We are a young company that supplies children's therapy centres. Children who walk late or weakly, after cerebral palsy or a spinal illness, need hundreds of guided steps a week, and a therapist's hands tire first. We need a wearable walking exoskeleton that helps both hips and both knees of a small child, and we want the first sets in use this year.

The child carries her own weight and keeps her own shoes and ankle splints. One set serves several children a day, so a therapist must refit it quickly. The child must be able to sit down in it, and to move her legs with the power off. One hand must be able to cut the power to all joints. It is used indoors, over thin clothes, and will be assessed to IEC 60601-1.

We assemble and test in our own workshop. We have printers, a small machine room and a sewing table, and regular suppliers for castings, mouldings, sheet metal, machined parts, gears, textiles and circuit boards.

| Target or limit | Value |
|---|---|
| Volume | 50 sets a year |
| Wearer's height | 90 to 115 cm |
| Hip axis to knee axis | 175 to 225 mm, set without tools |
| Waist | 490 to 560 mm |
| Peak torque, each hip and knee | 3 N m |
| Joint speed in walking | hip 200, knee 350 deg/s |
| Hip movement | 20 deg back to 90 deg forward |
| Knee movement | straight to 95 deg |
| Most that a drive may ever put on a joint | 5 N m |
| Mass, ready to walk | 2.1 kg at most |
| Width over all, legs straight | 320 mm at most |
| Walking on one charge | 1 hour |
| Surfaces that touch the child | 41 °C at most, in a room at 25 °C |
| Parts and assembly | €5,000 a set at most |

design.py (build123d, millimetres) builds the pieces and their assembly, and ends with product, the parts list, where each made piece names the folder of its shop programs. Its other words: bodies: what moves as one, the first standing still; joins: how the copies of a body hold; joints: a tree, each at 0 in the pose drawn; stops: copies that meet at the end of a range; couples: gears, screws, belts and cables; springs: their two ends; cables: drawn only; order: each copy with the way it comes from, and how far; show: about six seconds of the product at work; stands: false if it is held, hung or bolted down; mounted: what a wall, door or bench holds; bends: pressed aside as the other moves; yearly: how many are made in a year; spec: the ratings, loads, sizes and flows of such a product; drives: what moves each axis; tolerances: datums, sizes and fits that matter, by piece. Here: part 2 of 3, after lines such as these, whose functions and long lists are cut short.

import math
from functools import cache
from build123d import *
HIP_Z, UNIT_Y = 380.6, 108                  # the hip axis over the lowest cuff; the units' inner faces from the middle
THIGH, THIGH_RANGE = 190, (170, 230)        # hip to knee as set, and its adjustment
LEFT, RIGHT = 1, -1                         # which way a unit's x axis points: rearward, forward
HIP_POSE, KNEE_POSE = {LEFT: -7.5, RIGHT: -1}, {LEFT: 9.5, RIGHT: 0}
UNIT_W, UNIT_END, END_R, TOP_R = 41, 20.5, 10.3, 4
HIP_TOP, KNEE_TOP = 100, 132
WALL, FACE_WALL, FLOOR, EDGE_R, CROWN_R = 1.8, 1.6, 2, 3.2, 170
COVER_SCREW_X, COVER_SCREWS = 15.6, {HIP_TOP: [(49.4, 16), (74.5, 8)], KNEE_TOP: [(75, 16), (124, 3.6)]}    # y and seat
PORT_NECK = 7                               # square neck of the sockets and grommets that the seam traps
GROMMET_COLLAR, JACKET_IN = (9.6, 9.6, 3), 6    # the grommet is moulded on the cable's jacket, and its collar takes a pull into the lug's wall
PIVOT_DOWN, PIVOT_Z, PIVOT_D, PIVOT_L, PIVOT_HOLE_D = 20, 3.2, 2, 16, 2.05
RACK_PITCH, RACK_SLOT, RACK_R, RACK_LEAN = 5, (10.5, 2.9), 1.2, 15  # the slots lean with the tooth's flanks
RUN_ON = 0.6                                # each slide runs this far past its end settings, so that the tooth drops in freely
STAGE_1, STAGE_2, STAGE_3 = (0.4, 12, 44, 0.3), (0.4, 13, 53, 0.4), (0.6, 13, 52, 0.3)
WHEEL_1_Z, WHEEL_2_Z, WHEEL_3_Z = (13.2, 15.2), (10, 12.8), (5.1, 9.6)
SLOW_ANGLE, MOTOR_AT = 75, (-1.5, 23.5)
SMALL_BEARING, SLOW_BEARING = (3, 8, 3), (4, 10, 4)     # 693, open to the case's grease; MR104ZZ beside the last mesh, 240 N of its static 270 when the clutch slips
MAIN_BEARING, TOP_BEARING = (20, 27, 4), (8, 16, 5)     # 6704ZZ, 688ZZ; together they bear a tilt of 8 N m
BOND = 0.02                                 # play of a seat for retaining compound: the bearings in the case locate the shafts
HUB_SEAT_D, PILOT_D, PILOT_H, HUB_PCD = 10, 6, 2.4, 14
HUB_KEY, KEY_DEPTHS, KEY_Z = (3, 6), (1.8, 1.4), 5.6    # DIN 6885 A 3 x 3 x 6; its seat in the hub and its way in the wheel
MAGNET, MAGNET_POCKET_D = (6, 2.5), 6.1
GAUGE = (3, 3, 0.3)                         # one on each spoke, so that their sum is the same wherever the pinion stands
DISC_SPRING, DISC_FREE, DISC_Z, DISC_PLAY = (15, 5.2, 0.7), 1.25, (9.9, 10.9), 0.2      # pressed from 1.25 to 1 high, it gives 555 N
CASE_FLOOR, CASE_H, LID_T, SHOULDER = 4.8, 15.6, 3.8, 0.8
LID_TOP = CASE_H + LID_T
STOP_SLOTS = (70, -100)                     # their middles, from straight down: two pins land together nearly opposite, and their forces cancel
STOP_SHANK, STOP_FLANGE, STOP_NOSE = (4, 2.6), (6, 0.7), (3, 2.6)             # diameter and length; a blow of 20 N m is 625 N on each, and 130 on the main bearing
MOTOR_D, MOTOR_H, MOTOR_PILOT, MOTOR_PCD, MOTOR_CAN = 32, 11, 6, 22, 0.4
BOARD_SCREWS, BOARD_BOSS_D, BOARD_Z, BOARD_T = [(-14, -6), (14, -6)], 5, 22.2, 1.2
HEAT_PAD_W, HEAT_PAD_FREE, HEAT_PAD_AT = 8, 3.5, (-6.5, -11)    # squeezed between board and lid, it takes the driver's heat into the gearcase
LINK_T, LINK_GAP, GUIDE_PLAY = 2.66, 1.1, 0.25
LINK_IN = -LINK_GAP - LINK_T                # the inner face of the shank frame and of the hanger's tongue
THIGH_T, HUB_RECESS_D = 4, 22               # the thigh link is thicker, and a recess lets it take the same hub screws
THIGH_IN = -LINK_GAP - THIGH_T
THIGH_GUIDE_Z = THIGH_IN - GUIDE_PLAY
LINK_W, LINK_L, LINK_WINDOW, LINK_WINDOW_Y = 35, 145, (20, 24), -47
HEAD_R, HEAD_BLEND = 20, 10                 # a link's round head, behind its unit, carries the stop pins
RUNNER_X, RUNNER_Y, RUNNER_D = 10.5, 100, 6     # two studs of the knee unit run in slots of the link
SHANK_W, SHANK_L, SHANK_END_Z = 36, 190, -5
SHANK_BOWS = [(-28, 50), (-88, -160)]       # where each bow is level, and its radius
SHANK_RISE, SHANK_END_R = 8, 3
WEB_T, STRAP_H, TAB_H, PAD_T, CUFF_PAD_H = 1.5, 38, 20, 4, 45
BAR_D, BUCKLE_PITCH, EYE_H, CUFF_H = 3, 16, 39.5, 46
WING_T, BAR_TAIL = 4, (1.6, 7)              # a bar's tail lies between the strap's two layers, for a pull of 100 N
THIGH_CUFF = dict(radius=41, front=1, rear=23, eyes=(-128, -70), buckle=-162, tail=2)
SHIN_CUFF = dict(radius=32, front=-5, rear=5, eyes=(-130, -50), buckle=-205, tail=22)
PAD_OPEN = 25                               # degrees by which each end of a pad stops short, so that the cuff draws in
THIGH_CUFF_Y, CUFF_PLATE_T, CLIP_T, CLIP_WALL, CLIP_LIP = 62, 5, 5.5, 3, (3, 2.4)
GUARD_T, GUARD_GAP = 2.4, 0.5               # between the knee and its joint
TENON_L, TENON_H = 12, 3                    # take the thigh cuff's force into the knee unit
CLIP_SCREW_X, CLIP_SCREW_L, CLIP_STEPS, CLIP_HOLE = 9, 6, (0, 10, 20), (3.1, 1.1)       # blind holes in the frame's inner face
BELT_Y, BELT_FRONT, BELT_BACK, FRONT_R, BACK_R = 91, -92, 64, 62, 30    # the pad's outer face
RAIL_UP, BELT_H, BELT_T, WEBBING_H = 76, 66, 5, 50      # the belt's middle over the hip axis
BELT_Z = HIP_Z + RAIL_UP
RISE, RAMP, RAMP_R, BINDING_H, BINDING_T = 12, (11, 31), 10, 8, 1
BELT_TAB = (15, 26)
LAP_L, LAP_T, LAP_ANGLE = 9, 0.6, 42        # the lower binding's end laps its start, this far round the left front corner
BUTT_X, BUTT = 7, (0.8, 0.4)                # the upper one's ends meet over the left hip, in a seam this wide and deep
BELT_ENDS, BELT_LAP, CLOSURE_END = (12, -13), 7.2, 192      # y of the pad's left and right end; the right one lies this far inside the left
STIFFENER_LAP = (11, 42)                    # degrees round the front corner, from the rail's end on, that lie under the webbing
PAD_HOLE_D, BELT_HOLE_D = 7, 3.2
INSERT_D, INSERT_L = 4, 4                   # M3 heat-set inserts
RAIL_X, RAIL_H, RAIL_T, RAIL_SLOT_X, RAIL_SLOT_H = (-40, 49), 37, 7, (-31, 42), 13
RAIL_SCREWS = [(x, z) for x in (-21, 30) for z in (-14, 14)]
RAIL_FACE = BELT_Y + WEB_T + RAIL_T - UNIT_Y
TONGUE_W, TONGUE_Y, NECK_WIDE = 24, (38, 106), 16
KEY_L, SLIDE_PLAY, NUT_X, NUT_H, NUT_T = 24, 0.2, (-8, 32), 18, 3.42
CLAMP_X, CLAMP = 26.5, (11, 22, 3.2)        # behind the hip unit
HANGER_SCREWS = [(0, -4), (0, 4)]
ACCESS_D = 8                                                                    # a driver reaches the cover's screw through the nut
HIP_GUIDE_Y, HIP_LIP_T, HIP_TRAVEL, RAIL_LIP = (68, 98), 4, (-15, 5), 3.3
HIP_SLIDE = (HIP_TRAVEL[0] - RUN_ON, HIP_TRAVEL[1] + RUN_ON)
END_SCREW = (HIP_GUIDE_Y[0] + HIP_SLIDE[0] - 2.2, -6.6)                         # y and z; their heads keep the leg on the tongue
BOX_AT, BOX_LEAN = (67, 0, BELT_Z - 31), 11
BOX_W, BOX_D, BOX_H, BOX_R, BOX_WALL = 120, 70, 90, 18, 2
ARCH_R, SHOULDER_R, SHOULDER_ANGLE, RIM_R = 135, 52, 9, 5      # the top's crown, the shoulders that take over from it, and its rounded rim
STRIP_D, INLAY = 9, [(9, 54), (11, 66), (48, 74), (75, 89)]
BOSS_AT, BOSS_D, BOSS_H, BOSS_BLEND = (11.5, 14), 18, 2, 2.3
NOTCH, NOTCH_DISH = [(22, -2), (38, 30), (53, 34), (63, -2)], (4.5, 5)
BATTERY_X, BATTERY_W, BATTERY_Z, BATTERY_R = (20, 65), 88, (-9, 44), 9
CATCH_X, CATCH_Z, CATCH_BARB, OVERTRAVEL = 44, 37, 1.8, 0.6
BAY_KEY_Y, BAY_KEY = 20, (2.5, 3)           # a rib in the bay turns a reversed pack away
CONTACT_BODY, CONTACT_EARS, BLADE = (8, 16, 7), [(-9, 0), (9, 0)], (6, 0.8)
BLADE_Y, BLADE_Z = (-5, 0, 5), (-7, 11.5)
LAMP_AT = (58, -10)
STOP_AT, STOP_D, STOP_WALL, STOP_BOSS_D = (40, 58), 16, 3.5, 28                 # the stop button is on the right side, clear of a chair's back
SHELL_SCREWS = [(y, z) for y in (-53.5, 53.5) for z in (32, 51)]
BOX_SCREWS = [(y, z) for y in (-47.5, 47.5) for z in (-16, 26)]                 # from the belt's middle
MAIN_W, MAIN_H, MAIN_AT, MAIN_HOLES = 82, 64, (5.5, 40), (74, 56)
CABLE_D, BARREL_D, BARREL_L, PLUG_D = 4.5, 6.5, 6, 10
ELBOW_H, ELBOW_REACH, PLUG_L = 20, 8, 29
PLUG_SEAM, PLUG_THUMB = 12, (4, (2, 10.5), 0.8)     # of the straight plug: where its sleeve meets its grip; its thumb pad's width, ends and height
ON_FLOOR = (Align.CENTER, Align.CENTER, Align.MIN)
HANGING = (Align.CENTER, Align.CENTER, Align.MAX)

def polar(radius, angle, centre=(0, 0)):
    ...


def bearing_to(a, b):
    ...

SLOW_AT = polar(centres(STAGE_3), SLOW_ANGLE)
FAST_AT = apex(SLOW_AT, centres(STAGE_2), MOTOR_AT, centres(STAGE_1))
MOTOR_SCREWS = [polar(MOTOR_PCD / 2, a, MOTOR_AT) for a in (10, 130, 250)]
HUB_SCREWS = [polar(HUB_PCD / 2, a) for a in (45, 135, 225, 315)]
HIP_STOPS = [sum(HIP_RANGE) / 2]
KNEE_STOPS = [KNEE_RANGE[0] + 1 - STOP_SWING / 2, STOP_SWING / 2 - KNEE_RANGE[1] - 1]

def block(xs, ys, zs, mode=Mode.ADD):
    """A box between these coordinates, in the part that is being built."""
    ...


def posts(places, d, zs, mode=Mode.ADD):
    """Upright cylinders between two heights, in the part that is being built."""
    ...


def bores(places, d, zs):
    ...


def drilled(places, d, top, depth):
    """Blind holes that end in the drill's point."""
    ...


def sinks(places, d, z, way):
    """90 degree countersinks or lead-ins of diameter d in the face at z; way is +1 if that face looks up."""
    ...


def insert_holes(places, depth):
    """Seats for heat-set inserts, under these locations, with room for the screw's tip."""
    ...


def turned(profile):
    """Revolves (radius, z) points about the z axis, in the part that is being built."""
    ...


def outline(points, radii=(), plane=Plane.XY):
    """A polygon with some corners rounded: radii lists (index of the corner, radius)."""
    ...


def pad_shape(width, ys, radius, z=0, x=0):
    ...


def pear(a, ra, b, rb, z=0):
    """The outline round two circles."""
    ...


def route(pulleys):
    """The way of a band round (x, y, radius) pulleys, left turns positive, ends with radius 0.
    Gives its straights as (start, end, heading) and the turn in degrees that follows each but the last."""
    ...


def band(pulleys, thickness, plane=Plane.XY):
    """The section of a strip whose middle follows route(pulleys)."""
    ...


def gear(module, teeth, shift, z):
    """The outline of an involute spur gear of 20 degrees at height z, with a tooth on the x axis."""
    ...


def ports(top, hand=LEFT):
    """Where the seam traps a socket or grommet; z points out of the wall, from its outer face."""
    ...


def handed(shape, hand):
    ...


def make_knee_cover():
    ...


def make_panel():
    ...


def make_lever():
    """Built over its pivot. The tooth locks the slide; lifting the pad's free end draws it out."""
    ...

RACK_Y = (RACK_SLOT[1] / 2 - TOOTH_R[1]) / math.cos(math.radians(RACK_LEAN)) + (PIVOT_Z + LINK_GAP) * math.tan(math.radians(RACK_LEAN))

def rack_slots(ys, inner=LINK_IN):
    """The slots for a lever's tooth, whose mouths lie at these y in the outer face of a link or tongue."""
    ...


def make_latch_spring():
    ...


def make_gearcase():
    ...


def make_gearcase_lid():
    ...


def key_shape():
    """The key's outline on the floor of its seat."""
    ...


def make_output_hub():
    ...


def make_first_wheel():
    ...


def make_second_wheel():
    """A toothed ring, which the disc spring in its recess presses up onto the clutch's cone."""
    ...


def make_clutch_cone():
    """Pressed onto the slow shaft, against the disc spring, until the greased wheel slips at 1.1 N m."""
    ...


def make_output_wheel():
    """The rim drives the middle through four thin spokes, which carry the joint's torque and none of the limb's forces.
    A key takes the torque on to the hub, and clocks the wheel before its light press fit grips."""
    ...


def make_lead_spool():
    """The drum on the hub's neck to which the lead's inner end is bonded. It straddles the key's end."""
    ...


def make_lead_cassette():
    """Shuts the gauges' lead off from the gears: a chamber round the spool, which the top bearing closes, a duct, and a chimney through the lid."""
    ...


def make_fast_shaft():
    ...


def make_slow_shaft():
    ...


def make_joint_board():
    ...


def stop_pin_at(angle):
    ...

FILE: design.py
def stop_pin_profile():
    """(radius, z) from the nose to the shank's end; z = 0 is the link's outer face."""
    shank, flange, nose, tip = (STOP_SHANK[0] - BOND) / 2, STOP_FLANGE[0] / 2, STOP_NOSE[0] / 2, STOP_FLANGE[1] + STOP_NOSE[1]
    return [(nose - 0.2, tip), (nose, tip - 0.2), (nose, STOP_FLANGE[1]), (flange, STOP_FLANGE[1]), (flange, 0), (shank, 0), (shank, -STOP_SHANK[1])]


def make_stop_pin():
    """Bonded in the link; its flange, between link and gearcase, keeps it captive."""
    profile = stop_pin_profile()
    with BuildPart() as part:
        turned([(0, profile[0][1]), *profile, (0, profile[-1][1])])
    return part.part


def stop_pins(stop_angles, hands=(LEFT, RIGHT)):
    """Where a link's pins stand: each has one hole for the left leg and one for the right."""
    return [stop_pin_at(middle + hand * angle) for middle in STOP_SLOTS for angle in stop_angles for hand in hands]


def link_head(width, z=0):
    """The round head, blended into the start of a strip of this width."""
    with BuildSketch(Plane.XY.offset(z)) as sketch:
        Circle(HEAD_R)
        Rectangle(width, HEAD_R + 2, align=(Align.CENTER, Align.MAX))
        fillet(sketch.vertices().group_by(Axis.Y)[1], HEAD_BLEND)
    return sketch.sketch


def link_hub(stop_angles):
    """The holes with which a link goes on the output hub."""
    zs = (THIGH_IN, -LINK_GAP)
    bores([(0, 0)], PILOT_D, zs)
    bores(HUB_SCREWS, 3.4, zs)
    sinks(HUB_SCREWS, 6.72, LINK_IN, -1)
    bores(stop_pins(stop_angles), STOP_SHANK[0], zs)


THIGH_RACK = [KNEE_TOP - PIVOT_DOWN + RACK_Y - length for length in range(THIGH_RANGE[0], THIGH_RANGE[1] + 1, RACK_PITCH)]


def thigh_link_shape():
    with BuildSketch(Plane.XY.offset(THIGH_IN)) as sketch:
        add(link_head(LINK_W))
        with Locations((0, -LINK_L / 2)):
            Rectangle(LINK_W, LINK_L)
        fillet(sketch.vertices().group_by(Axis.Y)[0], 6)
        with Locations((0, LINK_WINDOW_Y)):
            RectangleRounded(*LINK_WINDOW, 2.5, mode=Mode.SUBTRACT)
        with Locations(*[(side * RUNNER_X, RUNNER_Y - sum(THIGH_RANGE) / 2) for side in (-1, 1)]):
            SlotOverall(THIGH_RANGE[1] - THIGH_RANGE[0] + 2 * RUN_ON + RUNNER_D, RUNNER_D + 2 * GUIDE_PLAY, rotation=90, mode=Mode.SUBTRACT)
    return sketch.sketch


def make_thigh_link():
    with BuildPart() as part:
        extrude(thigh_link_shape(), THIGH_T, dir=(0, 0, 1))
        add(rack_slots(THIGH_RACK, THIGH_IN), mode=Mode.SUBTRACT)
        link_hub(HIP_STOPS)
        bores([(0, 0)], HUB_RECESS_D, (THIGH_IN, LINK_IN))
    return part.part


def shank_way():
    """The frame's middle line as (y, z, radius): flat at the hub, bowed out over the calf, and in to the ankle."""
    z = LINK_IN + LINK_T / 2
    (ya, ra), (yb, rb) = SHANK_BOWS
    return [(0, z, 0), (ya, z + ra, -ra), (yb, z + SHANK_RISE + rb, -rb), (-SHANK_L, SHANK_END_Z, 0)]


def shin_seat():
    """Where the shin clip stands at the frame's end."""
    _, end, heading = route(shank_way())[0][-1]
    y, z = polar(CLIP_T + GUIDE_PLAY + LINK_T / 2, heading + 90, polar(-CUFF_H / 2, heading, end))
    return Plane((0, y, z), (1, 0, 0), (0, *polar(-1, heading))).location


def clip_holes():
    """A pair for each setting of the shin clip; z points out of the frame's inner face."""
    return [shin_seat() * Location((side * CLIP_SCREW_X, -CLIP_T - GUIDE_PLAY, step), (-90, 0, 0)) for step in CLIP_STEPS for side in (-1, 1)]


def make_shank_frame():
    with BuildPart() as part:
        extrude(band(shank_way(), LINK_T, Plane.YZ), SHANK_W / 2, both=True)
        fillet(part.edges().sort_by(SortBy.LENGTH).filter_by(lambda e: e.center().Y < 1 - SHANK_L)[:2], SHANK_END_R)
        extrude(link_head(SHANK_W, LINK_IN), LINK_T, dir=(0, 0, 1))
        link_hub(KNEE_STOPS)
        for hole in clip_holes():
            with Locations(hole):
                drilled([(0, 0)], CLIP_HOLE[0], 0, CLIP_HOLE[1])
    return part.part


# ---------------------------------------------------------------- cuffs: x rearward, y from the shell in towards the leg, z along the leg

LOOP_R = (BAR_D + WEB_T) / 2 + 0.05         # the webbing's middle, round a bar
LAP = WEB_T + 0.05                          # one layer of webbing on another


def cuff_points(cuff):
    """The centres of a cuff's two half rounds, the shell's front and rear bars, and the buckle's two bars."""
    front, rear = [(cuff[end], cuff["radius"] - WEB_T / 2) for end in ("front", "rear")]
    ring = cuff["radius"] + 4.7
    step = math.degrees(2 * math.asin(BUCKLE_PITCH / 2 / ring))
    return (front, rear, polar(ring, cuff["eyes"][0], front), polar(ring, cuff["eyes"][1], rear),
            polar(ring, cuff["buckle"], front), polar(ring, cuff["buckle"] - step, front))


def strap_way(cuff):
    """Loop-faced all along: sewn round the rear bar, round the leg, through the buckle, and back on itself, ending in a pull tab."""
    front, rear, _, rear_bar, _, buckle_bar = cuff_points(cuff)
    r = cuff["radius"]
    return [(*polar(r + LAP + 1.2, cuff["eyes"][1] + 62, rear), 0), (*rear, -r - LAP), (*rear_bar, -LOOP_R), (*rear, r), (*front, r),
            (*buckle_bar, -LOOP_R), (*front, -r - 2 * LAP), (*rear, -r - 2 * LAP), (*polar(r + 2 * LAP + 0.2, cuff["tail"], rear), 0)]


def loop_way(cuff):
    """The loop from the shell's front bar to the buckle, on the pad if it is long; its end laps over its start."""
    front, _, eye, _, bar, _ = cuff_points(cuff)
    r, buckle = cuff["radius"], cuff["buckle"]
    if cuff["eyes"][0] - buckle > 70:
        return [(*polar(r + LAP, buckle + 32, front), 0), (*bar, -LOOP_R), (*front, r), (*eye, -LOOP_R), (*front, -r - 2 * LAP), (*polar(r + 2 * LAP + 0.8, buckle + 24, front), 0)]
    along, length = bearing_to(eye, bar), math.dist(eye, bar)
    at = lambda run, out: polar(out, along + 90, polar(run, along, eye))
    return [(*at(4.5, LOOP_R), 0), (*bar, -LOOP_R), (*at(0, LAP / 2), -LOOP_R - LAP / 2), (*at(length - 3, LOOP_R + LAP), 0)]


def cuff_pad_way(cuff):
    front, rear, *_ = cuff_points(cuff)
    r = front[1] - PAD_T / 2
    return [(*polar(r + 0.05, 90 + PAD_OPEN, front), 0), (*front, r), (*rear, r), (*polar(r + 0.05, 90 - PAD_OPEN, rear), 0)]


def strip(way, thickness, height):
    with BuildPart() as part:
        extrude(band(way, thickness), height / 2, both=True)
    return part.part


def make_strap(cuff):
    way = strap_way(cuff)
    (start, end, _), runs = route(way)[0][-2], route(way)[0]
    middle = ((start[0] + end[0]) / 2, start[1], 0)
    with BuildPart() as part:
        add(strip([*way[:-2], middle], WEB_T, STRAP_H))
        add(strip([middle, *way[-2:]], WEB_T, TAB_H))
    return part.part


def make_cuff_tape(cuff):
    """Hook tape under the pull tab. It takes hold anywhere on the strap, for thighs of 225 to 350 and shins of 165 to 230 round."""
    front, rear, *_ = cuff_points(cuff)
    r = cuff["radius"] + LAP
    return strip([(front[0], front[1] + r, 0), (*rear, -r), (*polar(r + 0.02, cuff["tail"] + 6, rear), 0)], WEB_T + 0.1, TAB_H)


def make_strap_loop(cuff):
    return strip(loop_way(cuff), WEB_T, STRAP_H)


def make_cuff_pad(cuff):
    return strip(cuff_pad_way(cuff), PAD_T, CUFF_PAD_H)


def bar_shape(way, bar):
    """A bar's section: round where the webbing turns, with a tail along its pull."""
    k = min(range(len(way)), key=lambda i: math.dist(way[i][:2], bar))
    (*_, arrives), (*_, leaves) = route(way)[0][k - 1:k + 1]
    pull = bearing_to((0, 0), polar(1, leaves, polar(-1, arrives)))
    return pear(bar, BAR_D / 2, polar(BAR_TAIL[1], pull, bar), BAR_TAIL[0] / 2)


def strap_eyes(cuff, edge):
    """A wing on each side of a cuff shell, with a slot and a bar for the webbing."""
    bars = cuff_points(cuff)[2:4]
    for side, bar in zip((-1, 1), bars):
        root = (side * edge, -WING_T / 2 - 0.1)
        with BuildSketch() as wing:
            with Locations(Location(((root[0] + bar[0]) / 2, (root[1] + bar[1]) / 2, 0), (0, 0, bearing_to(root, bar)))):
                SlotCenterToCenter(math.dist(root, bar), WING_T)
        extrude(wing.sketch, CUFF_H / 2, both=True)
    bores(bars, 2 * (LOOP_R + LAP + WEB_T / 2 + 0.3), (-EYE_H / 2, EYE_H / 2))
    for way, bar in zip((loop_way(cuff), strap_way(cuff)), bars):
        extrude(bar_shape(way, bar), CUFF_H / 2, both=True)


def make_thigh_shell(hand=LEFT):
    """Closes the knee unit's channel behind the thigh link, and carries the thigh strap. Its guard covers the gap between link and shank frame."""
    screw_z = RUNNER_Y - THIGH_CUFF_Y
    with BuildPart() as part:
        extrude(Plane.XZ * pad_shape(UNIT_W, (-CUFF_H / 2, KNEE_TOP - TOP_R - THIGH_CUFF_Y), 3), CUFF_PLATE_T)
        with BuildSketch(Plane.XZ.offset(CUFF_PLATE_T - GUARD_GAP)):
            with Locations((0, -THIGH_CUFF_Y / 2)):
                SlotCenterToCenter(THIGH_CUFF_Y, UNIT_W, rotation=90)
        extrude(amount=-GUARD_T)
        strap_eyes(THIGH_CUFF, UNIT_W / 2 - 2)
        for side in (-1, 1):
            block((side * LINK_W / 2, side * (UNIT_W / 2 + GUIDE_PLAY)), (-CUFF_PLATE_T, TENON_H + GUIDE_PLAY - CUFF_PLATE_T),
                  (-TENON_L / 2 - GUIDE_PLAY, TENON_L / 2 + GUIDE_PLAY), Mode.SUBTRACT)
        with Locations(*[Plane((side * RUNNER_X, 0, screw_z), z_dir=(0, 1, 0)) for side in (-1, 1)]):
            CounterBoreHole(1.6, 3, 2.5, CUFF_PLATE_T + 1)
    return handed(part.part, hand)


def make_shin_clip():
    """Slides on the shank frame's end. Two set screws, reached by folding back the pad, stand as pins in the frame's holes;
    their inserts go in from the frame's side, against a shoulder."""
    edge, back = SHANK_W / 2 + GUIDE_PLAY, -CLIP_T - GUIDE_PLAY - LINK_T
    with BuildPart() as part:
        block((-edge - CLIP_WALL, edge + CLIP_WALL), (back - CLIP_LIP[1], 0), (-CUFF_H / 2, CUFF_H / 2))
        fillet(part.edges().filter_by(Axis.Z).group_by(Axis.Y)[0], 1.5)
        block((-edge, edge), (back, -CLIP_T), (-CUFF_H, CUFF_H), Mode.SUBTRACT)
        block((CLIP_LIP[0] - edge, edge - CLIP_LIP[0]), (back - CLIP_LIP[1], -CLIP_T), (-CUFF_H, CUFF_H), Mode.SUBTRACT)
        strap_eyes(SHIN_CUFF, edge)
        insert_holes([Plane((side * CLIP_SCREW_X, -CLIP_T, 0), z_dir=(0, -1, 0)) for side in (-1, 1)], CLIP_T)
    return part.part


# ---------------------------------------------------------------- waist belt: z from its middle line

FRONT_RADII = [FRONT_R, FRONT_R - BELT_LAP]
FRONT_CORNERS = [(BELT_FRONT + FRONT_R, side * (BELT_Y - radius)) for side, radius in zip((-1, 1), FRONT_RADII)]
BACK_CORNERS = [(BELT_BACK - BACK_R, side * (BELT_Y - BACK_R)) for side in (-1, 1)]


def belt_way(out=-BELT_T / 2):
    """All round, this far outside the pad's outer face. In front the right end slides inside the left, for waists of 480 to 580."""
    return [(BELT_FRONT - out, BELT_ENDS[0], 0), (*FRONT_CORNERS[0], FRONT_RADII[0] + out), *[(*c, BACK_R + out) for c in BACK_CORNERS],
            (*FRONT_CORNERS[1], FRONT_RADII[1] + out), (BELT_FRONT + BELT_LAP - out, BELT_ENDS[1], 0)]


def on_corner(hand, out, angle):
    """The end of a layer, this many degrees round a front corner from the hip."""
    k = hand == RIGHT
    return (*polar(FRONT_RADII[k] + out + 0.05, -hand * (90 + angle), FRONT_CORNERS[k]), 0)


def stiffener_way(hand, out=WEB_T / 2):
    """From under the webbing, which is box-stitched to it, round one hip to the middle of the back."""
    k = hand == RIGHT
    way = [on_corner(hand, out, STIFFENER_LAP[1]), (*FRONT_CORNERS[k], FRONT_RADII[k] + out), (*BACK_CORNERS[k], BACK_R + out), (BELT_BACK + out, -hand * 0.5, 0)]
    return way[::hand]


def webbing_way(out=WEB_T / 2 + LAP):
    """The left half, loop-faced all along."""
    return [(BELT_FRONT - out, BELT_ENDS[0], 0), (*FRONT_CORNERS[0], FRONT_R + out), on_corner(LEFT, out, STIFFENER_LAP[0])]


def closure_way(out=WEB_T / 2 + LAP):
    """The right half, free of the pad, which laps over the left one with its hook tape."""
    return [on_corner(RIGHT, out, STIFFENER_LAP[0]), (*FRONT_CORNERS[1], FRONT_RADII[1] + out), (BELT_FRONT - out - 2 * LAP + 8, BELT_ENDS[0] + 2, 8),
            (*FRONT_CORNERS[0], FRONT_R + out + 2 * LAP), (*polar(FRONT_R + out + 2 * LAP + 0.1, CLOSURE_END, FRONT_CORNERS[0]), 0)]


def under_edge(height):
    """All that lies under an edge of the belt that rises towards the back."""
    with BuildPart() as part:
        extrude(outline([(-120, height), (RAMP[0], height), (RAMP[1], height + RISE), (120, height + RISE), (120, -80), (-120, -80)],
                        [(1, RAMP_R), (2, RAMP_R)], Plane.XZ), 120, both=True)
    return part.part


def belt_layer(way, thickness, height):
    with BuildPart() as part:
        extrude(band(way, thickness, Plane.XY.offset(-height / 2)), height + 2 * RISE, dir=(0, 0, 1))
        add(under_edge(height / 2), mode=Mode.INTERSECT)
    return part.part


def belt_screws():
    """Where the screws of the rails and of the box pass the belt: on the stiffener's inner face, z towards the wearer."""
    rails = [Plane((x, side * BELT_Y, z), z_dir=(0, -side, 0)).location for side in (-1, 1) for x, z in RAIL_SCREWS]
    return rails + [Plane((BELT_BACK, y, z), z_dir=(-1, 0, 0)).location for y, z in BOX_SCREWS]


def make_waist_pad():
    with BuildPart() as part:
        add(belt_layer(belt_way(), BELT_T, BELT_H))
        with Locations(*belt_screws()):
            Cylinder(PAD_HOLE_D / 2, 2 * BELT_T + 2, mode=Mode.SUBTRACT)
    return part.part


def make_stiffener(hand=LEFT):
    with BuildPart() as part:
        add(belt_layer(stiffener_way(hand), WEB_T, WEBBING_H))
        with Locations(*belt_screws()):
            Cylinder(BELT_HOLE_D / 2, 2 * WEB_T + 2, mode=Mode.SUBTRACT)
    return part.part


def make_waist_webbing():
    return strip(webbing_way(), WEB_T, WEBBING_H)


def make_waist_closure():
    return strip(closure_way(), WEB_T, WEBBING_H)


def make_waist_tape():
    """Hook tape under the closure's end. It takes hold anywhere on the left half."""
    out = WEB_T / 2 + 2 * LAP
    return strip([(BELT_FRONT - out, BELT_ENDS[0] - 2, 0), (*FRONT_CORNERS[0], FRONT_R + out), (*polar(FRONT_R + out + 0.02, CLOSURE_END - 3, FRONT_CORNERS[0]), 0)], WEB_T + 0.1, STRAP_H)


def make_binding(upper):
    """Tape folded over the pad's upper or lower edge."""
    edge = BELT_H / 2 + BINDING_T
    with BuildPart() as part:
        if upper:
            add(belt_layer(belt_way(), BELT_T + 2 * BINDING_T, 2 * edge))
            fillet([e for e in part.edges() if e.bounding_box().min.Z > edge - 0.1 and abs(e.length - BELT_T - 2 * BINDING_T) > 0.01], 2.5)
            add(under_edge(edge - BINDING_H), mode=Mode.SUBTRACT)
        else:
            extrude(band(belt_way(), BELT_T + 2 * BINDING_T, Plane.XY.offset(-edge)), BINDING_H, dir=(0, 0, 1))
            fillet([e for e in part.edges().group_by(Axis.Z)[0] if abs(e.length - BELT_T - 2 * BINDING_T) > 0.01], 2.5)
        add(belt_layer(belt_way(), BELT_T, BELT_H), mode=Mode.SUBTRACT)
        if upper:
            with Locations((BUTT_X, -BELT_Y - BINDING_T, edge)):
                Box(BUTT[0], 2 * BUTT[1], 2 * BINDING_H + 2, mode=Mode.SUBTRACT)
        else:
            with Locations(Pos(*FRONT_CORNERS[0]) * Rot(0, 0, -LAP_ANGLE) * Pos(0, -FRONT_R - BINDING_T / 2 - LAP_T, 2 - edge)):
                Box(LAP_L, BINDING_T, BINDING_H - 2, align=ON_FLOOR)
    return part.part


def make_belt_tab():
    """A pull tab that stands up inside the belt on each side."""
    with BuildPart() as part:
        Box(BELT_TAB[0], WEB_T, BELT_TAB[1], align=ON_FLOOR)
    return part.part

# ---------------------------------------------------------------- hip rail and hanger, in the hip unit's coordinates

def make_rail():
    """Built round the middle of its slot's height, so that it serves on both sides; its face is z = 0."""
    with BuildPart() as part:
        extrude(pad_shape(RAIL_X[1] - RAIL_X[0], (-RAIL_H / 2, RAIL_H / 2), 4, 0, sum(RAIL_X) / 2), -RAIL_T)
        fillet(part.edges().group_by(Axis.Z)[-1], 1.2)
        length, middle = RAIL_SLOT_X[1] - RAIL_SLOT_X[0], sum(RAIL_SLOT_X) / 2
        extrude(pad_shape(length, (-RAIL_SLOT_H / 2, RAIL_SLOT_H / 2), 2, 0, middle), -RAIL_T, mode=Mode.SUBTRACT)
        extrude(pad_shape(length + 4, (-NUT_H / 2 - 0.4, NUT_H / 2 + 0.4), 2, -RAIL_LIP, middle), -RAIL_T, mode=Mode.SUBTRACT)
        insert_holes([Location((x, y, -RAIL_T), (180, 0, 0)) for x, y in RAIL_SCREWS], RAIL_T - 1.3)
    return part.part


def end_screws():
    """In both sides of the hanger's foot; z points outward."""
    return [Plane((side * NECK_WIDE / 2, *END_SCREW), z_dir=(side, 0, 0)).location for side in (-1, 1)]


def make_hanger():
    """The tongue that the hip unit latches on, backed all along by its neck. Its key runs in the rail's slot, and spaces it from the slot nut so that it slides."""
    tooth, back = HIP_TOP - PIVOT_DOWN + RACK_Y, RAIL_FACE + SLIDE_PLAY
    neck, screws = (-NECK_WIDE / 2, NECK_WIDE / 2), [(x, RAIL_UP + y) for x, y in HANGER_SCREWS]
    with BuildPart() as part:
        extrude(pad_shape(TONGUE_W, TONGUE_Y, 2, LINK_IN), LINK_T)
        chamfer(part.edges().filter_by(Axis.X).group_by(Axis.Y)[0], 0.8)
        block(neck, (TONGUE_Y[0] + 1, TONGUE_Y[1]), (back, LINK_IN))
        block(neck, (END_SCREW[0] - 4, END_SCREW[0] + 4), (END_SCREW[1] - 3, back))
        block((-TONGUE_W / 2 + 2, TONGUE_W / 2 - 2), (HIP_GUIDE_Y[1] + HIP_SLIDE[1], TONGUE_Y[1]), (back, LINK_IN))
        key = RAIL_SLOT_H / 2 - SLIDE_PLAY
        extrude(pad_shape(KEY_L, (RAIL_UP - key, RAIL_UP + key), 2, back), -SLIDE_PLAY - RAIL_LIP)
        add(rack_slots([tooth + lift for lift in range(HIP_TRAVEL[0], HIP_TRAVEL[1] + 1, RACK_PITCH)]), mode=Mode.SUBTRACT)
        bores(screws, 3.4, (RAIL_FACE - RAIL_LIP, -LINK_GAP))
        sinks(screws, 6.72, -LINK_GAP, 1)
        with Locations(*end_screws()):
            Cylinder(0.85, 7.2, align=HANGING, mode=Mode.SUBTRACT)
    return part.part


def make_rail_clamp():
    """Its screw, open to a hex key while the robot is worn, pinches the rail's lips between it and the slot nut."""
    length, high, thick = CLAMP
    key = RAIL_SLOT_H / 2 - SLIDE_PLAY
    with BuildPart() as part:
        extrude(pad_shape(length, (-high / 2, high / 2), 2), thick)
        fillet(part.edges().group_by(Axis.Z)[-1], 0.8)
        extrude(pad_shape(length, (-key, key), 2), 0.7 - RAIL_LIP)
        bores([(0, 0)], 3.4, (-RAIL_LIP, thick))
        sinks([(0, 0)], 6.72, thick, 1)
    return part.part


NUT_THREADS = [*HANGER_SCREWS, (CLAMP_X, 0)]


def slot_nut_shape():
    with BuildSketch() as sketch:
        add(pad_shape(NUT_X[1] - NUT_X[0], (-NUT_H / 2, NUT_H / 2), 2, 0, sum(NUT_X) / 2))
        with Locations((COVER_SCREW_X, 0)):
            Circle(ACCESS_D / 2, mode=Mode.SUBTRACT)
    return sketch.sketch


def make_slot_nut():
    with BuildPart() as part:
        extrude(slot_nut_shape(), NUT_T)
        bores(NUT_THREADS, 3, (0, NUT_T))
    return part.part


# ---------------------------------------------------------------- back box

BOX = Pos(*BOX_AT) * Rot(0, BOX_LEAN, 0)


@cache
def box_skin(inset=0.0):
    """Upright walls with round rear corners, under an arched top whose shoulders meet the sides in a crease."""
    y, back, middle = BOX_W / 2 - inset, BOX_D - inset, (0, BOX_H - ARCH_R)
    centre = polar(ARCH_R - SHOULDER_R, 90 - SHOULDER_ANGLE, middle)
    shoulder = [polar(SHOULDER_R - inset, a, centre) for a in (0, 45, 90 - SHOULDER_ANGLE)]
    with BuildPart() as part:
        extrude(outline([(inset, -y), (back, -y), (back, y), (inset, y)], [(1, BOX_R - inset), (2, BOX_R - inset)], Plane.XY.offset(inset)), BOX_H, dir=(0, 0, 1))
        with BuildSketch(Plane.YZ.offset(-1)):
            with BuildLine():
                for side in (-1, 1):
                    ThreePointArc(*[(side * across, up) for across, up in shoulder])
                ThreePointArc(shoulder[2], (0, BOX_H - inset), (-shoulder[2][0], shoulder[2][1]))
                Polyline(shoulder[0], (shoulder[0][0], -1), (-shoulder[0][0], -1), (-shoulder[0][0], shoulder[0][1]))
            make_face()
        extrude(amount=BOX_D + 2, dir=(1, 0, 0), mode=Mode.INTERSECT)
        rim = [e for e in part.edges() if e.bounding_box().min.Z > BOX_H / 2 and e.center().X > inset + 1
               and (abs(e.center().Y) > y - BOX_R or e.center().X > back - 1)]
        fillet(rim, RIM_R - inset)
    return part.part


def boss_blends():
    """They lead the box's sides up to the sockets' bosses."""
    with Locations(*box_ports()):
        Cone(BOSS_D / 2 + BOSS_BLEND, BOSS_D / 2 + 0.4, BOSS_H, align=HANGING)


def pink_zone(grow):
    """The front strip, the socket bosses and the inlay on top."""
    line = [(STRIP_D + grow, -5), *[(x + grow, z - grow) for x, z in INLAY]]
    with BuildPart() as part:
        extrude(outline([*line, (line[-1][0], 100), (-5, 100), (-5, -5)], [(1, 30), (2, 5 - grow), (3, 60)], Plane.XZ), BOX_W, both=True)
        for side in (-1, 1):
            with BuildSketch(Plane.XZ.offset(side * (BOX_W / 2 - BOX_WALL - 0.5))):
                with Locations((BOSS_AT[0] - 5, BOSS_AT[1])):
                    SlotCenterToCenter(10, BOSS_D + 2 * grow)
            extrude(amount=side * 8)
    return part.part


def box_ports():
    """The leg sockets' seats, left and right; z points outward."""
    return [Plane((BOSS_AT[0], side * (BOX_W / 2 + BOSS_H), BOSS_AT[1]), (1, 0, 0), (0, side, 0)).location for side in (-1, 1)]


def main_holes():
    return [(a * MAIN_HOLES[0] / 2, b * MAIN_HOLES[1] / 2) for a in (-1, 1) for b in (-1, 1)]


MAIN_BOARD = Plane((MAIN_AT[0], 0, MAIN_AT[1]), (0, 1, 0), (1, 0, 0)).location
LAMP_SEAT = Pos(*LAMP_AT, BOX_H - 2.6)
STOP_SEAT = Plane((STOP_AT[0], BOX_W / 2 + 0.5, STOP_AT[1]), (0, 0, 1), (0, 1, 0)).location
BAY_TOP = BATTERY_Z[1] + OVERTRAVEL
CONTACT_SEAT = Pos(sum(BATTERY_X) / 2, 14, BAY_TOP)


def make_box_frame():
    belt = BOX.inverse() * Plane((BELT_BACK + WEB_T, 0, BELT_Z), (0, 1, 0), (1, 0, 0)).location      # on the belt's back: x across, y up
    with BuildPart() as wedges:
        with Locations(*[belt * Pos(y, z) for y, z in BOX_SCREWS]):
            Cylinder(5, 30, align=ON_FLOOR)
        low, high = BOX_SCREWS[0][1], BOX_SCREWS[1][1]
        with Locations(*[belt * Pos(y, (low + high) / 2) for y, _ in BOX_SCREWS[::2]]):
            Box(4, high - low, 30, align=ON_FLOOR)
        block((1, 40), (-BOX_W, BOX_W), (-20, BOX_H), Mode.SUBTRACT)
    with BuildPart() as room:
        add(box_skin(BOX_WALL))
        with Locations(LAMP_SEAT * Pos(0, 0, -BOX_WALL)):
            Cylinder(8, 10, align=ON_FLOOR, mode=Mode.SUBTRACT)
    with BuildPart() as part:
        add(box_skin())
        add(room.part, mode=Mode.SUBTRACT)
        boss_blends()
        add(pink_zone(0), mode=Mode.INTERSECT)
        add(wedges.part)
        insert_holes([belt * Location((y, z, 0), (180, 0, 0)) for y, z in BOX_SCREWS], 5.2)
        with Locations(*box_ports()):
            Cylinder(BOSS_D / 2, BOSS_H + 0.5, align=HANGING)
            Cylinder(4.1, BOSS_H + BOX_WALL + 1, align=HANGING, mode=Mode.SUBTRACT)       # M8 panel socket
        with Locations(*[MAIN_BOARD * Pos(x, y) for x, y in main_holes()]):
            Cylinder(2.8, MAIN_AT[0] - 1, align=HANGING)
        with Locations(*[MAIN_BOARD * Pos(x, y, 0) for x, y in main_holes()]):
            Cylinder(0.85, MAIN_AT[0], align=HANGING, mode=Mode.SUBTRACT)
        with Locations(*[Plane((0, y, z), z_dir=(-1, 0, 0)) for y, z in SHELL_SCREWS]):
            Cylinder(3.5, 4, align=HANGING)
            CounterBoreHole(1.25, 2.5, 2, 5)
        # a level seat for the lamp button, sunk in the arched top
        with Locations(LAMP_SEAT):
            Cylinder(6.3, 8, align=ON_FLOOR, mode=Mode.SUBTRACT)
            Cylinder(4.1, 3, align=HANGING, mode=Mode.SUBTRACT)
    return part.part


def battery_plan(grow, z):
    return pad_shape(BATTERY_X[1] - BATTERY_X[0] + 2 * grow, (-BATTERY_W / 2 - grow, BATTERY_W / 2 + grow), BATTERY_R + grow, z, sum(BATTERY_X) / 2)


def notch_shape(grow, y):
    with BuildSketch(Plane.XZ.offset(-y)) as sketch:
        add(outline(NOTCH, [(1, 14), (2, 7)]))
        if grow:
            offset(amount=grow, kind=Kind.INTERSECTION)
    return sketch.sketch


def notch(grow):
    """The arch in each side through which the battery is gripped, dished at its mouth."""
    with BuildPart() as part:
        extrude(notch_shape(grow, 0), BOX_W, both=True)
        for side in (-1, 1):
            loft([notch_shape(grow + wider, side * (BOX_W / 2 - grow + out)) for wider, out in ((0, -NOTCH_DISH[1]), (NOTCH_DISH[0], 0.2))])
    return part.part


def make_box_shell():
    play, roof = 0.4, BAY_TOP + BOX_WALL
    with BuildPart() as room:
        add(box_skin(BOX_WALL))
        extrude(battery_plan(play + 1.6, 0), roof, mode=Mode.SUBTRACT)
        add(notch(1.6), mode=Mode.SUBTRACT)
        with Locations(STOP_SEAT):
            Cylinder(STOP_BOSS_D / 2, STOP_WALL, align=HANGING, mode=Mode.SUBTRACT)
        with Locations(STOP_SEAT * Pos(0, 0, -STOP_WALL)):
            Cylinder(STOP_BOSS_D / 2 - BOX_WALL, 9, align=HANGING)
        for y, z in SHELL_SCREWS:
            block((STRIP_D + 1, 22), (y, math.copysign(BOX_W, y)), (z - 1, z + 1), Mode.SUBTRACT)
    with BuildPart() as part:
        add(box_skin())
        with Locations(STOP_SEAT):
            Cylinder(STOP_BOSS_D / 2, STOP_WALL + 9, align=HANGING)
        add(room.part, mode=Mode.SUBTRACT)
        boss_blends()
        add(pink_zone(0.15), mode=Mode.SUBTRACT)
        with Locations(*[Plane((4, y, z), z_dir=(1, 0, 0)) for y, z in SHELL_SCREWS]):
            Cylinder(2.8, 18, align=ON_FLOOR)
            Cylinder(0.85, 6.5, align=ON_FLOOR, mode=Mode.SUBTRACT)
        extrude(battery_plan(play, -1), BAY_TOP + 1, mode=Mode.SUBTRACT)
        add(notch(0), mode=Mode.SUBTRACT)
        block((BATTERY_X[0] - 1, BATTERY_X[0] + BAY_KEY[0]), (BAY_KEY_Y - BAY_KEY[1] / 2, BAY_KEY_Y + BAY_KEY[1] / 2), (1, BAY_TOP))
        # windows for the battery's catches, and openings for its contact block and the stop button
        block((CATCH_X - 5.3, CATCH_X + 5.3), (-BATTERY_W / 2 - 3, BATTERY_W / 2 + 3), (CATCH_Z, CATCH_Z + 4 + OVERTRAVEL), Mode.SUBTRACT)
        with Locations(CONTACT_SEAT):
            Box(CONTACT_BODY[0] + 0.5, CONTACT_BODY[1] + 0.5, BOX_WALL + 1, align=ON_FLOOR, mode=Mode.SUBTRACT)
            posts(CONTACT_EARS, 5.6, (1, CONTACT_BODY[2]))
            bores(CONTACT_EARS, 1.7, (1.4, CONTACT_BODY[2]))
        with Locations(STOP_SEAT):
            Cylinder(STOP_D / 2 + 0.15, STOP_WALL, align=HANGING, mode=Mode.SUBTRACT)
    return part.part


def make_main_board():
    with BuildPart() as part:
        extrude(pad_shape(MAIN_W, (-MAIN_H / 2, MAIN_H / 2), 3), 1.6)
        bores(main_holes(), 2.4, (0, 1.6))
    return part.part


# ---------------------------------------------------------------- bought parts

def hex_socket(across, top, depth):
    with BuildSketch(Plane.XY.offset(top)) as key:
        RegularPolygon(across / 2, 6, major_radius=False)
    extrude(key.sketch, -depth, mode=Mode.SUBTRACT)


def make_sunk_screw(d, length):
    """ISO 10642."""
    with BuildPart() as part:
        turned([(0, 0), (1.12 * d, 0), (d / 2, -0.62 * d), (d / 2, 0.1 * d - length), (0.4 * d, -length), (0, -length)])
        hex_socket(0.65 * d, 0, 0.42 * d)
    return part.part


def make_button_screw(d, length):
    """ISO 7380."""
    with BuildPart() as part:
        turned([(0, 0.56 * d), (0.38 * d, 0.56 * d), (0.86 * d, 0.22 * d), (0.94 * d, 0.08 * d), (0.94 * d, 0), (d / 2, 0),
                (d / 2, 0.12 * d - length), (0.38 * d, -length), (0, -length)])
        hex_socket(0.6 * d, 0.56 * d, 0.4 * d)
    return part.part


def make_pan_screw(d, length, pointed=True):
    """A cross-recessed pan head: thread-forming, or ISO 7045."""
    r, high = (0.95 * d, 0.83 * d) if pointed else (d, 0.8 * d)
    tip = [(d / 2, 0.8 * d - length), (0.1 * d, -length)] if pointed else [(d / 2, 0.12 * d - length), (0.38 * d, -length)]
    with BuildPart() as part:
        turned([(0, high), (0.63 * r, high), (r, 0.52 * high), (r, 0), (d / 2, 0), *tip, (0, -length)])
        for across in ((d, 0.22 * d), (0.22 * d, d)):
            with Locations((0, 0, high)):
                Box(*across, 0.5 * d, align=HANGING, mode=Mode.SUBTRACT)
    return part.part


def make_set_screw(length):
    """ISO 4026, M3."""
    with BuildPart() as part:
        turned([(0, 0), (1.5, 0), (1.5, 0.36 - length), (1.15, -length), (0, -length)])
        hex_socket(1.5, 0, 1.56)
    return part.part


def make_insert():
    with BuildPart() as part:
        posts([(0, 0)], INSERT_D, (-INSERT_L, 0))
        bores([(0, 0)], 3, (-INSERT_L, 0))
    return part.part


def make_pin(d, length):
    """A dowel pin to ISO 2338, or a disc magnet."""
    with BuildPart() as part:
        posts([(0, 0)], d, (0, length))
        chamfer(part.edges().filter_by(GeomType.CIRCLE), min(d / 10, 0.25))
    return part.part


def make_hub_key():
    with BuildPart() as part:
        extrude(key_shape(), HUB_KEY[0])
    return part.part


def make_disc_spring():
    """As fitted: its inner edge stands on the slow shaft's pinion, its outer edge under the second wheel."""
    (outside, bore, thick), (low, high) = DISC_SPRING, DISC_Z
    with BuildPart() as part:
        turned([(bore / 2, low), (bore / 2 + 0.2, low), (outside / 2, high - thick), (outside / 2, high), (outside / 2 - 0.2, high), (bore / 2, low + thick)])
    return part.part


def make_inner_ring(bearing):
    bore, outside, width = bearing
    with BuildPart() as part:
        posts([(0, 0)], bore + 0.3 * (outside - bore), (0, width))
        bores([(0, 0)], bore, (0, width))
    return part.part


def make_outer_ring(bearing):
    """With its balls, and its cage or shields."""
    bore, outside, width = bearing
    inner, land = bore / 2 + 0.15 * (outside - bore) + 0.05, outside / 2 - 0.15 * (outside - bore)
    with BuildPart() as part:
        turned([(outside / 2, 0), (outside / 2, width), (land, width), (land, width - 0.3), (inner, width - 0.3), (inner, 0.3), (land, 0.3), (land, 0)])
    return part.part


def make_motor_stator():
    """Flange with pilot and three M2 holes, bearing tube, twelve wound teeth, and the can that shuts the rotor in."""
    holes = [(x - MOTOR_AT[0], y - MOTOR_AT[1]) for x, y in MOTOR_SCREWS]
    with BuildPart() as part:
        r, t = MOTOR_D / 2, MOTOR_CAN
        turned([(0, 0), (r, 0), (r, MOTOR_H - 1), (r - 1, MOTOR_H), (0, MOTOR_H), (0, MOTOR_H - t), (r - 1.2, MOTOR_H - t), (r - t, MOTOR_H - 1.2), (r - t, 2.8), (0, 2.8)])
        posts([(0, 0)], MOTOR_PILOT - 0.02, (-1.5, 0))
        posts([(0, 0)], 12, (2.8, 9))
        with Locations((0, 0, 3.6)):
            with PolarLocations(9.2, 12):
                Box(7.6, 2.8, 5.4, align=ON_FLOOR)
        bores([(0, 0)], 3.1, (-1.5, 9))
        bores(holes, 2, (0, 2.8))
    return part.part


def make_motor_rotor():
    """Bell with its magnets, and the shaft with the first pinion cut on it."""
    low, r, top = WHEEL_1_Z[0] - LID_TOP, MOTOR_D / 2 - MOTOR_CAN - 0.4, MOTOR_H - MOTOR_CAN - 0.4
    with BuildPart() as part:
        turned([(0, top), (r - 0.6, top), (r, top - 0.6), (r, 3.2), (r - 1.8, 3.2), (r - 1.8, top - 0.8), (2.5, top - 0.8), (2.5, 9.05), (1.5, 9.05), (1.5, -1.6), (0, -1.6)])
        extrude(gear(STAGE_1[0], STAGE_1[1], STAGE_1[3], low - 0.1), -1.5 - low, dir=(0, 0, 1))
        bores([polar(8.5, 60 * k) for k in range(6)], 4.5, (top - 0.8, top))
    return part.part


def make_gauge():
    with BuildPart() as part:
        Box(*GAUGE, align=ON_FLOOR)
    return part.part


def make_thermal_pad():
    """As the board squeezes it."""
    with BuildPart() as part:
        Box(HEAT_PAD_W, HEAT_PAD_W, BOARD_Z - LID_TOP, align=ON_FLOOR)
    return part.part


def trapped_neck():
    posts([(0, 0)], 9.4, (0.05, 1.2))
    block((-PORT_NECK / 2, PORT_NECK / 2), (-PORT_NECK / 2, PORT_NECK / 2), (-WALL - 0.05, 0.05))
    block((-4.4, 4.4), (-4.4, 4.4), (-WALL - 1.2, -WALL - 0.05))


def keyed_barrel(z):
    posts([(0, 0)], BARREL_D, (z, z + BARREL_L))
    block((-0.6, 0.6), (2.4, 4), (z, z + BARREL_L), Mode.SUBTRACT)
    bores([polar(1.5, 45 + 90 * k) for k in range(4)], 0.9, (z + 2, z + BARREL_L))


def make_unit_socket():
    with BuildPart() as part:
        trapped_neck()
        posts([(0, 0)], 6.5, (-WALL - 5, -WALL - 1.2))
        keyed_barrel(1.2)
    return part.part


def make_grommet():
    with BuildPart() as part:
        trapped_neck()
        with Locations((0, 0, -WALL - 0.05)):
            Box(*GROMMET_COLLAR, align=HANGING)
        bores([(0, 0)], CABLE_D, (-JACKET_IN, 5))
    return part.part


def make_box_socket():
    with BuildPart() as part:
        posts([(0, 0)], 11, (0, 1.2))
        posts([(0, 0)], 8, (-10, 0))
        keyed_barrel(1.2)
    return part.part


def plug_mouth():
    bores([(0, 0)], BARREL_D, (0, BARREL_L))
    block((-0.5, 0.5), (2.5, 3.5), (0, BARREL_L))


def make_straight_plug():
    r = PLUG_D / 2
    with BuildPart() as part:
        turned([(0, 0), (r - 0.5, 0), (r - 0.5, PLUG_SEAM), (r - 1, PLUG_SEAM), (r - 1, PLUG_SEAM + 1), (r - 0.5, PLUG_SEAM + 1), (r - 0.5, 19), (3.6, 20.5), (3.1, PLUG_L), (0, PLUG_L)])
        block((-PLUG_THUMB[0] / 2, PLUG_THUMB[0] / 2), (r - 1.2, r - 0.5 + PLUG_THUMB[2]), PLUG_THUMB[1])
        plug_mouth()
    return part.part


def make_angled_plug():
    """The cable leaves along x."""
    r = PLUG_D / 2
    with BuildPart() as part:
        turned([(0, 0), (r + 0.5, 0), (r + 0.5, 7), (r - 0.5, 8), (r - 0.5, ELBOW_H + 2), (r - 2, ELBOW_H + 4), (0, ELBOW_H + 4)])
        with Locations(Plane((0, 0, ELBOW_H), z_dir=(1, 0, 0))):
            Cone(3.5, 3, ELBOW_REACH, align=ON_FLOOR)
        plug_mouth()
    return part.part


def make_panel_nut(d, across):
    with BuildPart() as part:
        with BuildSketch():
            RegularPolygon(across / 2, 6, major_radius=False)
            Circle(d / 2, mode=Mode.SUBTRACT)
        extrude(amount=2.2)
    return part.part


def make_lamp_button():
    with BuildPart() as part:
        turned([(0, 2.4), (4, 2.2), (4, 1.8), (5.6, 1.6), (5.8, 0), (4, 0), (4, -14), (0, -14)])
    return part.part


def make_stop_button():
    """A mushroom head of 25 that latches, and is turned to let go."""
    with BuildPart() as part:
        turned([(0, 14.5), (7, 14), (12.5, 12), (12.5, 8.5), (6, 7.5), (6, 3), (10.5, 3), (10.5, 0), (STOP_D / 2, 0), (STOP_D / 2, -22), (0, -22)])
    return part.part


def blade_places():
    return [(CONTACT_SEAT.position.X, CONTACT_SEAT.position.Y + y) for y in BLADE_Y]


def make_battery():
    """Four 18650 cells in a case, with a sprung catch on each side, a keyway in front and three contact slots on top."""
    with BuildPart() as part:
        extrude(battery_plan(0, BATTERY_Z[0]), BATTERY_Z[1] - BATTERY_Z[0])
        fillet(part.edges().group_by(Axis.Z)[0], 3)
        for side in (-1, 1):
            y = side * BATTERY_W / 2
            block((CATCH_X - 5.6, CATCH_X + 5.6), (y - side * 3.5, y), (8, BATTERY_Z[1]), Mode.SUBTRACT)
            with BuildSketch(Plane.YZ.offset(CATCH_X)):
                Polygon(*[(y + side * out, z) for out, z in ((-1.5, 8), (0, 8), (0, CATCH_Z), (CATCH_BARB, CATCH_Z), (0, CATCH_Z + 3.5), (-1.5, CATCH_Z + 3.5))][::side], align=None)
            extrude(amount=5, both=True)
            for z in (16, 19, 22):
                block((CATCH_X - 4, CATCH_X + 4), (y, y + side * 0.3), (z, z + 1.2))
        block((BATTERY_X[0], BATTERY_X[0] + BAY_KEY[0] + 0.5), (BAY_KEY_Y - BAY_KEY[1] / 2 - 0.5, BAY_KEY_Y + BAY_KEY[1] / 2 + 0.5), (0, BATTERY_Z[1]), Mode.SUBTRACT)
        for x, y in blade_places():
            block((x - BLADE[0] / 2 - 0.6, x + BLADE[0] / 2 + 0.6), (y - BLADE[1] / 2, y + BLADE[1] / 2), (BATTERY_Z[1] + BLADE_Z[0] - 1, BATTERY_Z[1]), Mode.SUBTRACT)
    return part.part


def make_contact_block():
    """The insulator, with a flange for two screws."""
    with BuildPart() as part:
        Box(*CONTACT_BODY, align=ON_FLOOR)
        extrude(pad_shape(24, (-CONTACT_BODY[1] / 2, CONTACT_BODY[1] / 2), 3, CONTACT_BODY[2]), 1.6)
        bores(CONTACT_EARS, 2.4, (0, 10))
        with Locations(*[(0, y) for y in BLADE_Y]):
            Box(*BLADE, 10, align=ON_FLOOR, mode=Mode.SUBTRACT)
    return part.part


def make_contact_blade():
    with BuildPart() as part:
        with Locations((0, 0, BLADE_Z[0])):
            Box(*BLADE, BLADE_Z[1] - BLADE_Z[0], align=ON_FLOOR)
    return part.part


def make_buckle():
    """For 38 mm webbing: two bars along z between two cheeks."""
    bars = [(0, 0), (BUCKLE_PITCH, 0)]
    with BuildPart() as part:
        posts(bars, BAR_D, (-EYE_H / 2, EYE_H / 2))
        for side in (-1, 1):
            with BuildSketch(Plane.XY.offset(side * EYE_H / 2)):
                with Locations((BUCKLE_PITCH / 2, 0)):
                    SlotCenterToCenter(BUCKLE_PITCH + 3, 5)
            extrude(amount=side * 3.8)
    return part.part


# ---------------------------------------------------------------- where the pieces stand

HANDS = (LEFT, RIGHT)
FLIP = Rot(180, 0, 0)
HIP = {h: Plane((0, -h * UNIT_Y, HIP_Z), (h, 0, 0), (0, -h, 0)).location for h in HANDS}
THIGH_AT = {h: HIP[h] * Rot(0, 0, -h * HIP_POSE[h]) for h in HANDS}
KNEE = {h: THIGH_AT[h] * Pos(0, -THIGH) for h in HANDS}
SHANK_AT = {h: KNEE[h] * Rot(0, 0, h * KNEE_POSE[h]) for h in HANDS}
BELT = Pos(0, 0, BELT_Z)
RAIL = {h: Plane((0, -h * (UNIT_Y + RAIL_FACE), BELT_Z), (1, 0, 0), (0, -h, 0)).location for h in HANDS}


THIGH_SHELL = {h: KNEE[h] * Plane((0, THIGH_CUFF_Y, THIGH_GUIDE_Z - CUFF_PLATE_T), (1, 0, 0), (0, 1, 0)).location for h in HANDS}
THIGH_STRAP = {h: THIGH_SHELL[h] * Rot(0, 90 - 90 * h, 0) for h in HANDS}
SHIN_STRAP = {h: SHANK_AT[h] * shin_seat() * Rot(0, 90 - 90 * h, 0) for h in HANDS}


def buckle_seat(cuff):
    first, second = cuff_points(cuff)[4:]
    return Pos(*first) * Rot(0, 0, bearing_to(first, second))


def meshed(angle, teeth, at, other_teeth, other_at):
    """The angle of a gear that meshes with one standing at this angle."""
    line = bearing_to(at, other_at)
    return line + 180 - 180 / other_teeth - (angle - line) * teeth / other_teeth


def drive(hand, joint):
    """The places of one drive's case and shafts."""
    case, top, angle = (HIP[hand], HIP_TOP, -hand * HIP_POSE[hand]) if joint == "hip" else (KNEE[hand], KNEE_TOP, hand * KNEE_POSE[hand])
    slow = meshed(angle, STAGE_3[2], (0, 0), STAGE_3[1], SLOW_AT)
    fast = meshed(slow, STAGE_2[2], SLOW_AT, STAGE_2[1], FAST_AT)
    rotor = meshed(fast, STAGE_1[2], FAST_AT, STAGE_1[1], MOTOR_AT)
    return dict(name=f"{'left' if hand == LEFT else 'right'} {joint}", hand=hand, top=top, case=case, pivot=case * Pos(0, top - PIVOT_DOWN),
                out=case * Rot(0, 0, angle), slow=case * Pos(*SLOW_AT) * Rot(0, 0, slow), fast=case * Pos(*FAST_AT) * Rot(0, 0, fast),
                rotor=case * Pos(*MOTOR_AT, LID_TOP) * Rot(0, 0, rotor), stops=stop_pins(HIP_STOPS if joint == "hip" else KNEE_STOPS, [hand]))


DRIVES = [drive(hand, joint) for hand in HANDS for joint in ("hip", "knee")]
SMALL_SEATS = [("fast", CASE_FLOOR - SMALL_BEARING[2]), ("slow", CASE_H), ("fast", CASE_H)]
SLOW_SEAT = Pos(0, 0, CASE_FLOOR - SLOW_BEARING[2])
MAIN_SEAT, TOP_SEAT = Pos(0, 0, CASE_FLOOR - MAIN_BEARING[2]), Pos(0, 0, LID_TOP - SHOULDER - TOP_BEARING[2])
CLIP_SCREW_TOP = CLIP_SCREW_L - CLIP_T - GUIDE_PLAY - CLIP_HOLE[1] - 0.24      # its tip lies in the hole's cone
KNEE_PLUG = {h: KNEE[h] * ports(KNEE_TOP, h)[0] * Pos(0, 0, 1.2) for h in HANDS}
LUG_PLUG = {h: HIP[h] * ports(HIP_TOP, h)[0] * Pos(0, 0, 1.2) for h in HANDS}
BOX_PORT = {h: BOX * port for h, port in zip(HANDS, box_ports())}

if __name__ == "__main__":
    panel, lever, spring, knee_cover = make_panel(), make_lever(), make_latch_spring(), make_knee_cover()
    gearcase, lid, hub, output_wheel = make_gearcase(), make_gearcase_lid(), make_output_hub(), make_output_wheel()
    slow_shaft, fast_shaft, second_wheel, first_wheel = make_slow_shaft(), make_fast_shaft(), make_second_wheel(), make_first_wheel()
    stator, rotor, joint_board, magnet, gauge = make_motor_stator(), make_motor_rotor(), make_joint_board(), make_pin(*MAGNET), make_gauge()
    inner, outer = [{b: make(b) for b in (SMALL_BEARING, SLOW_BEARING, MAIN_BEARING, TOP_BEARING)} for make in (make_inner_ring, make_outer_ring)]
    dowel, hub_key, stop_pin, pivot_pin = make_pin(2, 8), make_hub_key(), make_stop_pin(), make_pin(PIVOT_D, PIVOT_L)
    clutch_cone, disc_spring, spool, cassette = make_clutch_cone(), make_disc_spring(), make_lead_spool(), make_lead_cassette()
    m2_sunk, m3_sunk, m4_sunk, lid_screw = make_sunk_screw(2, 6), make_sunk_screw(3, 8), make_sunk_screw(4, 10), make_button_screw(2.5, 10)
    board_screw, small_screw, belt_screw, long_screw = make_pan_screw(2, 5, False), make_pan_screw(2.2, 6.5), make_button_screw(3, 6), make_pan_screw(2.9, 9.5)
    thigh_link, shank_frame, rail, hanger, slot_nut = make_thigh_link(), make_shank_frame(), make_rail(), make_hanger(), make_slot_nut()
    cuffs = (THIGH_CUFF, SHIN_CUFF)
    straps, loops, pads, tapes = [[make(cuff) for cuff in cuffs] for make in (make_strap, make_strap_loop, make_cuff_pad, make_cuff_tape)]
    shin_clip, buckle, insert, set_screw, belt_tab = make_shin_clip(), make_buckle(), make_insert(), make_set_screw(CLIP_SCREW_L), make_belt_tab()
    socket, box_socket, grommet, straight_plug, angled_plug = make_unit_socket(), make_box_socket(), make_grommet(), make_straight_plug(), make_angled_plug()
    m8_nut, blade, rail_clamp, thermal_pad = make_panel_nut(8, 10), make_contact_blade(), make_rail_clamp(), make_thermal_pad()
    sides, facing_leg = (-1, 1), Rot(-90, 0, 0)
    assembly = Compound(children=[
        BELT * make_waist_pad(),  # Waist pad-1
        BELT * make_binding(True),  # Upper binding-1
        BELT * make_binding(False),  # Lower binding-1
        BELT * make_stiffener(LEFT),  # Left stiffener-1
        BELT * make_stiffener(RIGHT),  # Right stiffener-1
        BELT * make_waist_webbing(),  # Waist webbing-1
        BELT * make_waist_closure(),  # Waist closure-1
        BELT * make_waist_tape(),  # Waist tape-1
        *[BELT * Pos(0, side * (BELT_Y - BELT_T - BINDING_T - WEB_T / 2), BELT_H / 2 - BINDING_H) * belt_tab for side in sides],  # Belt tab
        *[RAIL[h] * rail for h in HANDS],  # Hip rail

        *[BELT * place * belt_screw for place in belt_screws()],  # Belt screw
        *[BELT * place * Pos(0, 0, -WEB_T) * insert for place in belt_screws()],  # Belt insert
        *[HIP[h] * hanger for h in HANDS],  # Hanger
        *[RAIL[h] * Pos(0, 0, -RAIL_LIP - NUT_T) * slot_nut for h in HANDS],  # Slot nut
        *[HIP[h] * Pos(x, RAIL_UP + y, -LINK_GAP) * make_sunk_screw(3, 14) for h in HANDS for x, y in HANGER_SCREWS],  # Hanger screw
        *[HIP[h] * place * small_screw for h in HANDS for place in end_screws()],  # End screw
        *[RAIL[h] * Pos(CLAMP_X, 0) * rail_clamp for h in HANDS],  # Rail clamp
        *[RAIL[h] * Pos(CLAMP_X, 0, CLAMP[2]) * make_sunk_screw(3, 10) for h in HANDS],  # Clamp screw
        BOX * make_box_frame(),  # Box frame-1
        BOX * make_box_shell(),  # Box shell-1
        BOX * MAIN_BOARD * make_main_board(),  # Main board-1
        *[BOX * MAIN_BOARD * Pos(x, y, 1.6) * small_screw for x, y in main_holes()],  # Main board screw
        *[BOX * Pos(2, y, z) * Rot(0, -90, 0) * small_screw for y, z in SHELL_SCREWS],  # Shell screw
        BOX * make_battery(),  # Battery-1
        BOX * CONTACT_SEAT * make_contact_block(),  # Contact block-1
        *[BOX * CONTACT_SEAT * Pos(0, y) * blade for y in BLADE_Y],  # Contact blade
        *[BOX * CONTACT_SEAT * Pos(x, y, CONTACT_BODY[2] + 1.6) * small_screw for x, y in CONTACT_EARS],  # Contact screw
        BOX * LAMP_SEAT * make_lamp_button(),  # Power button-1
        BOX * STOP_SEAT * make_stop_button(),  # Stop button-1
        BOX * STOP_SEAT * Pos(0, 0, -STOP_WALL) * FLIP * make_panel_nut(STOP_D, 19),  # Stop button nut-1
        *[BOX_PORT[h] * box_socket for h in HANDS],  # Box socket
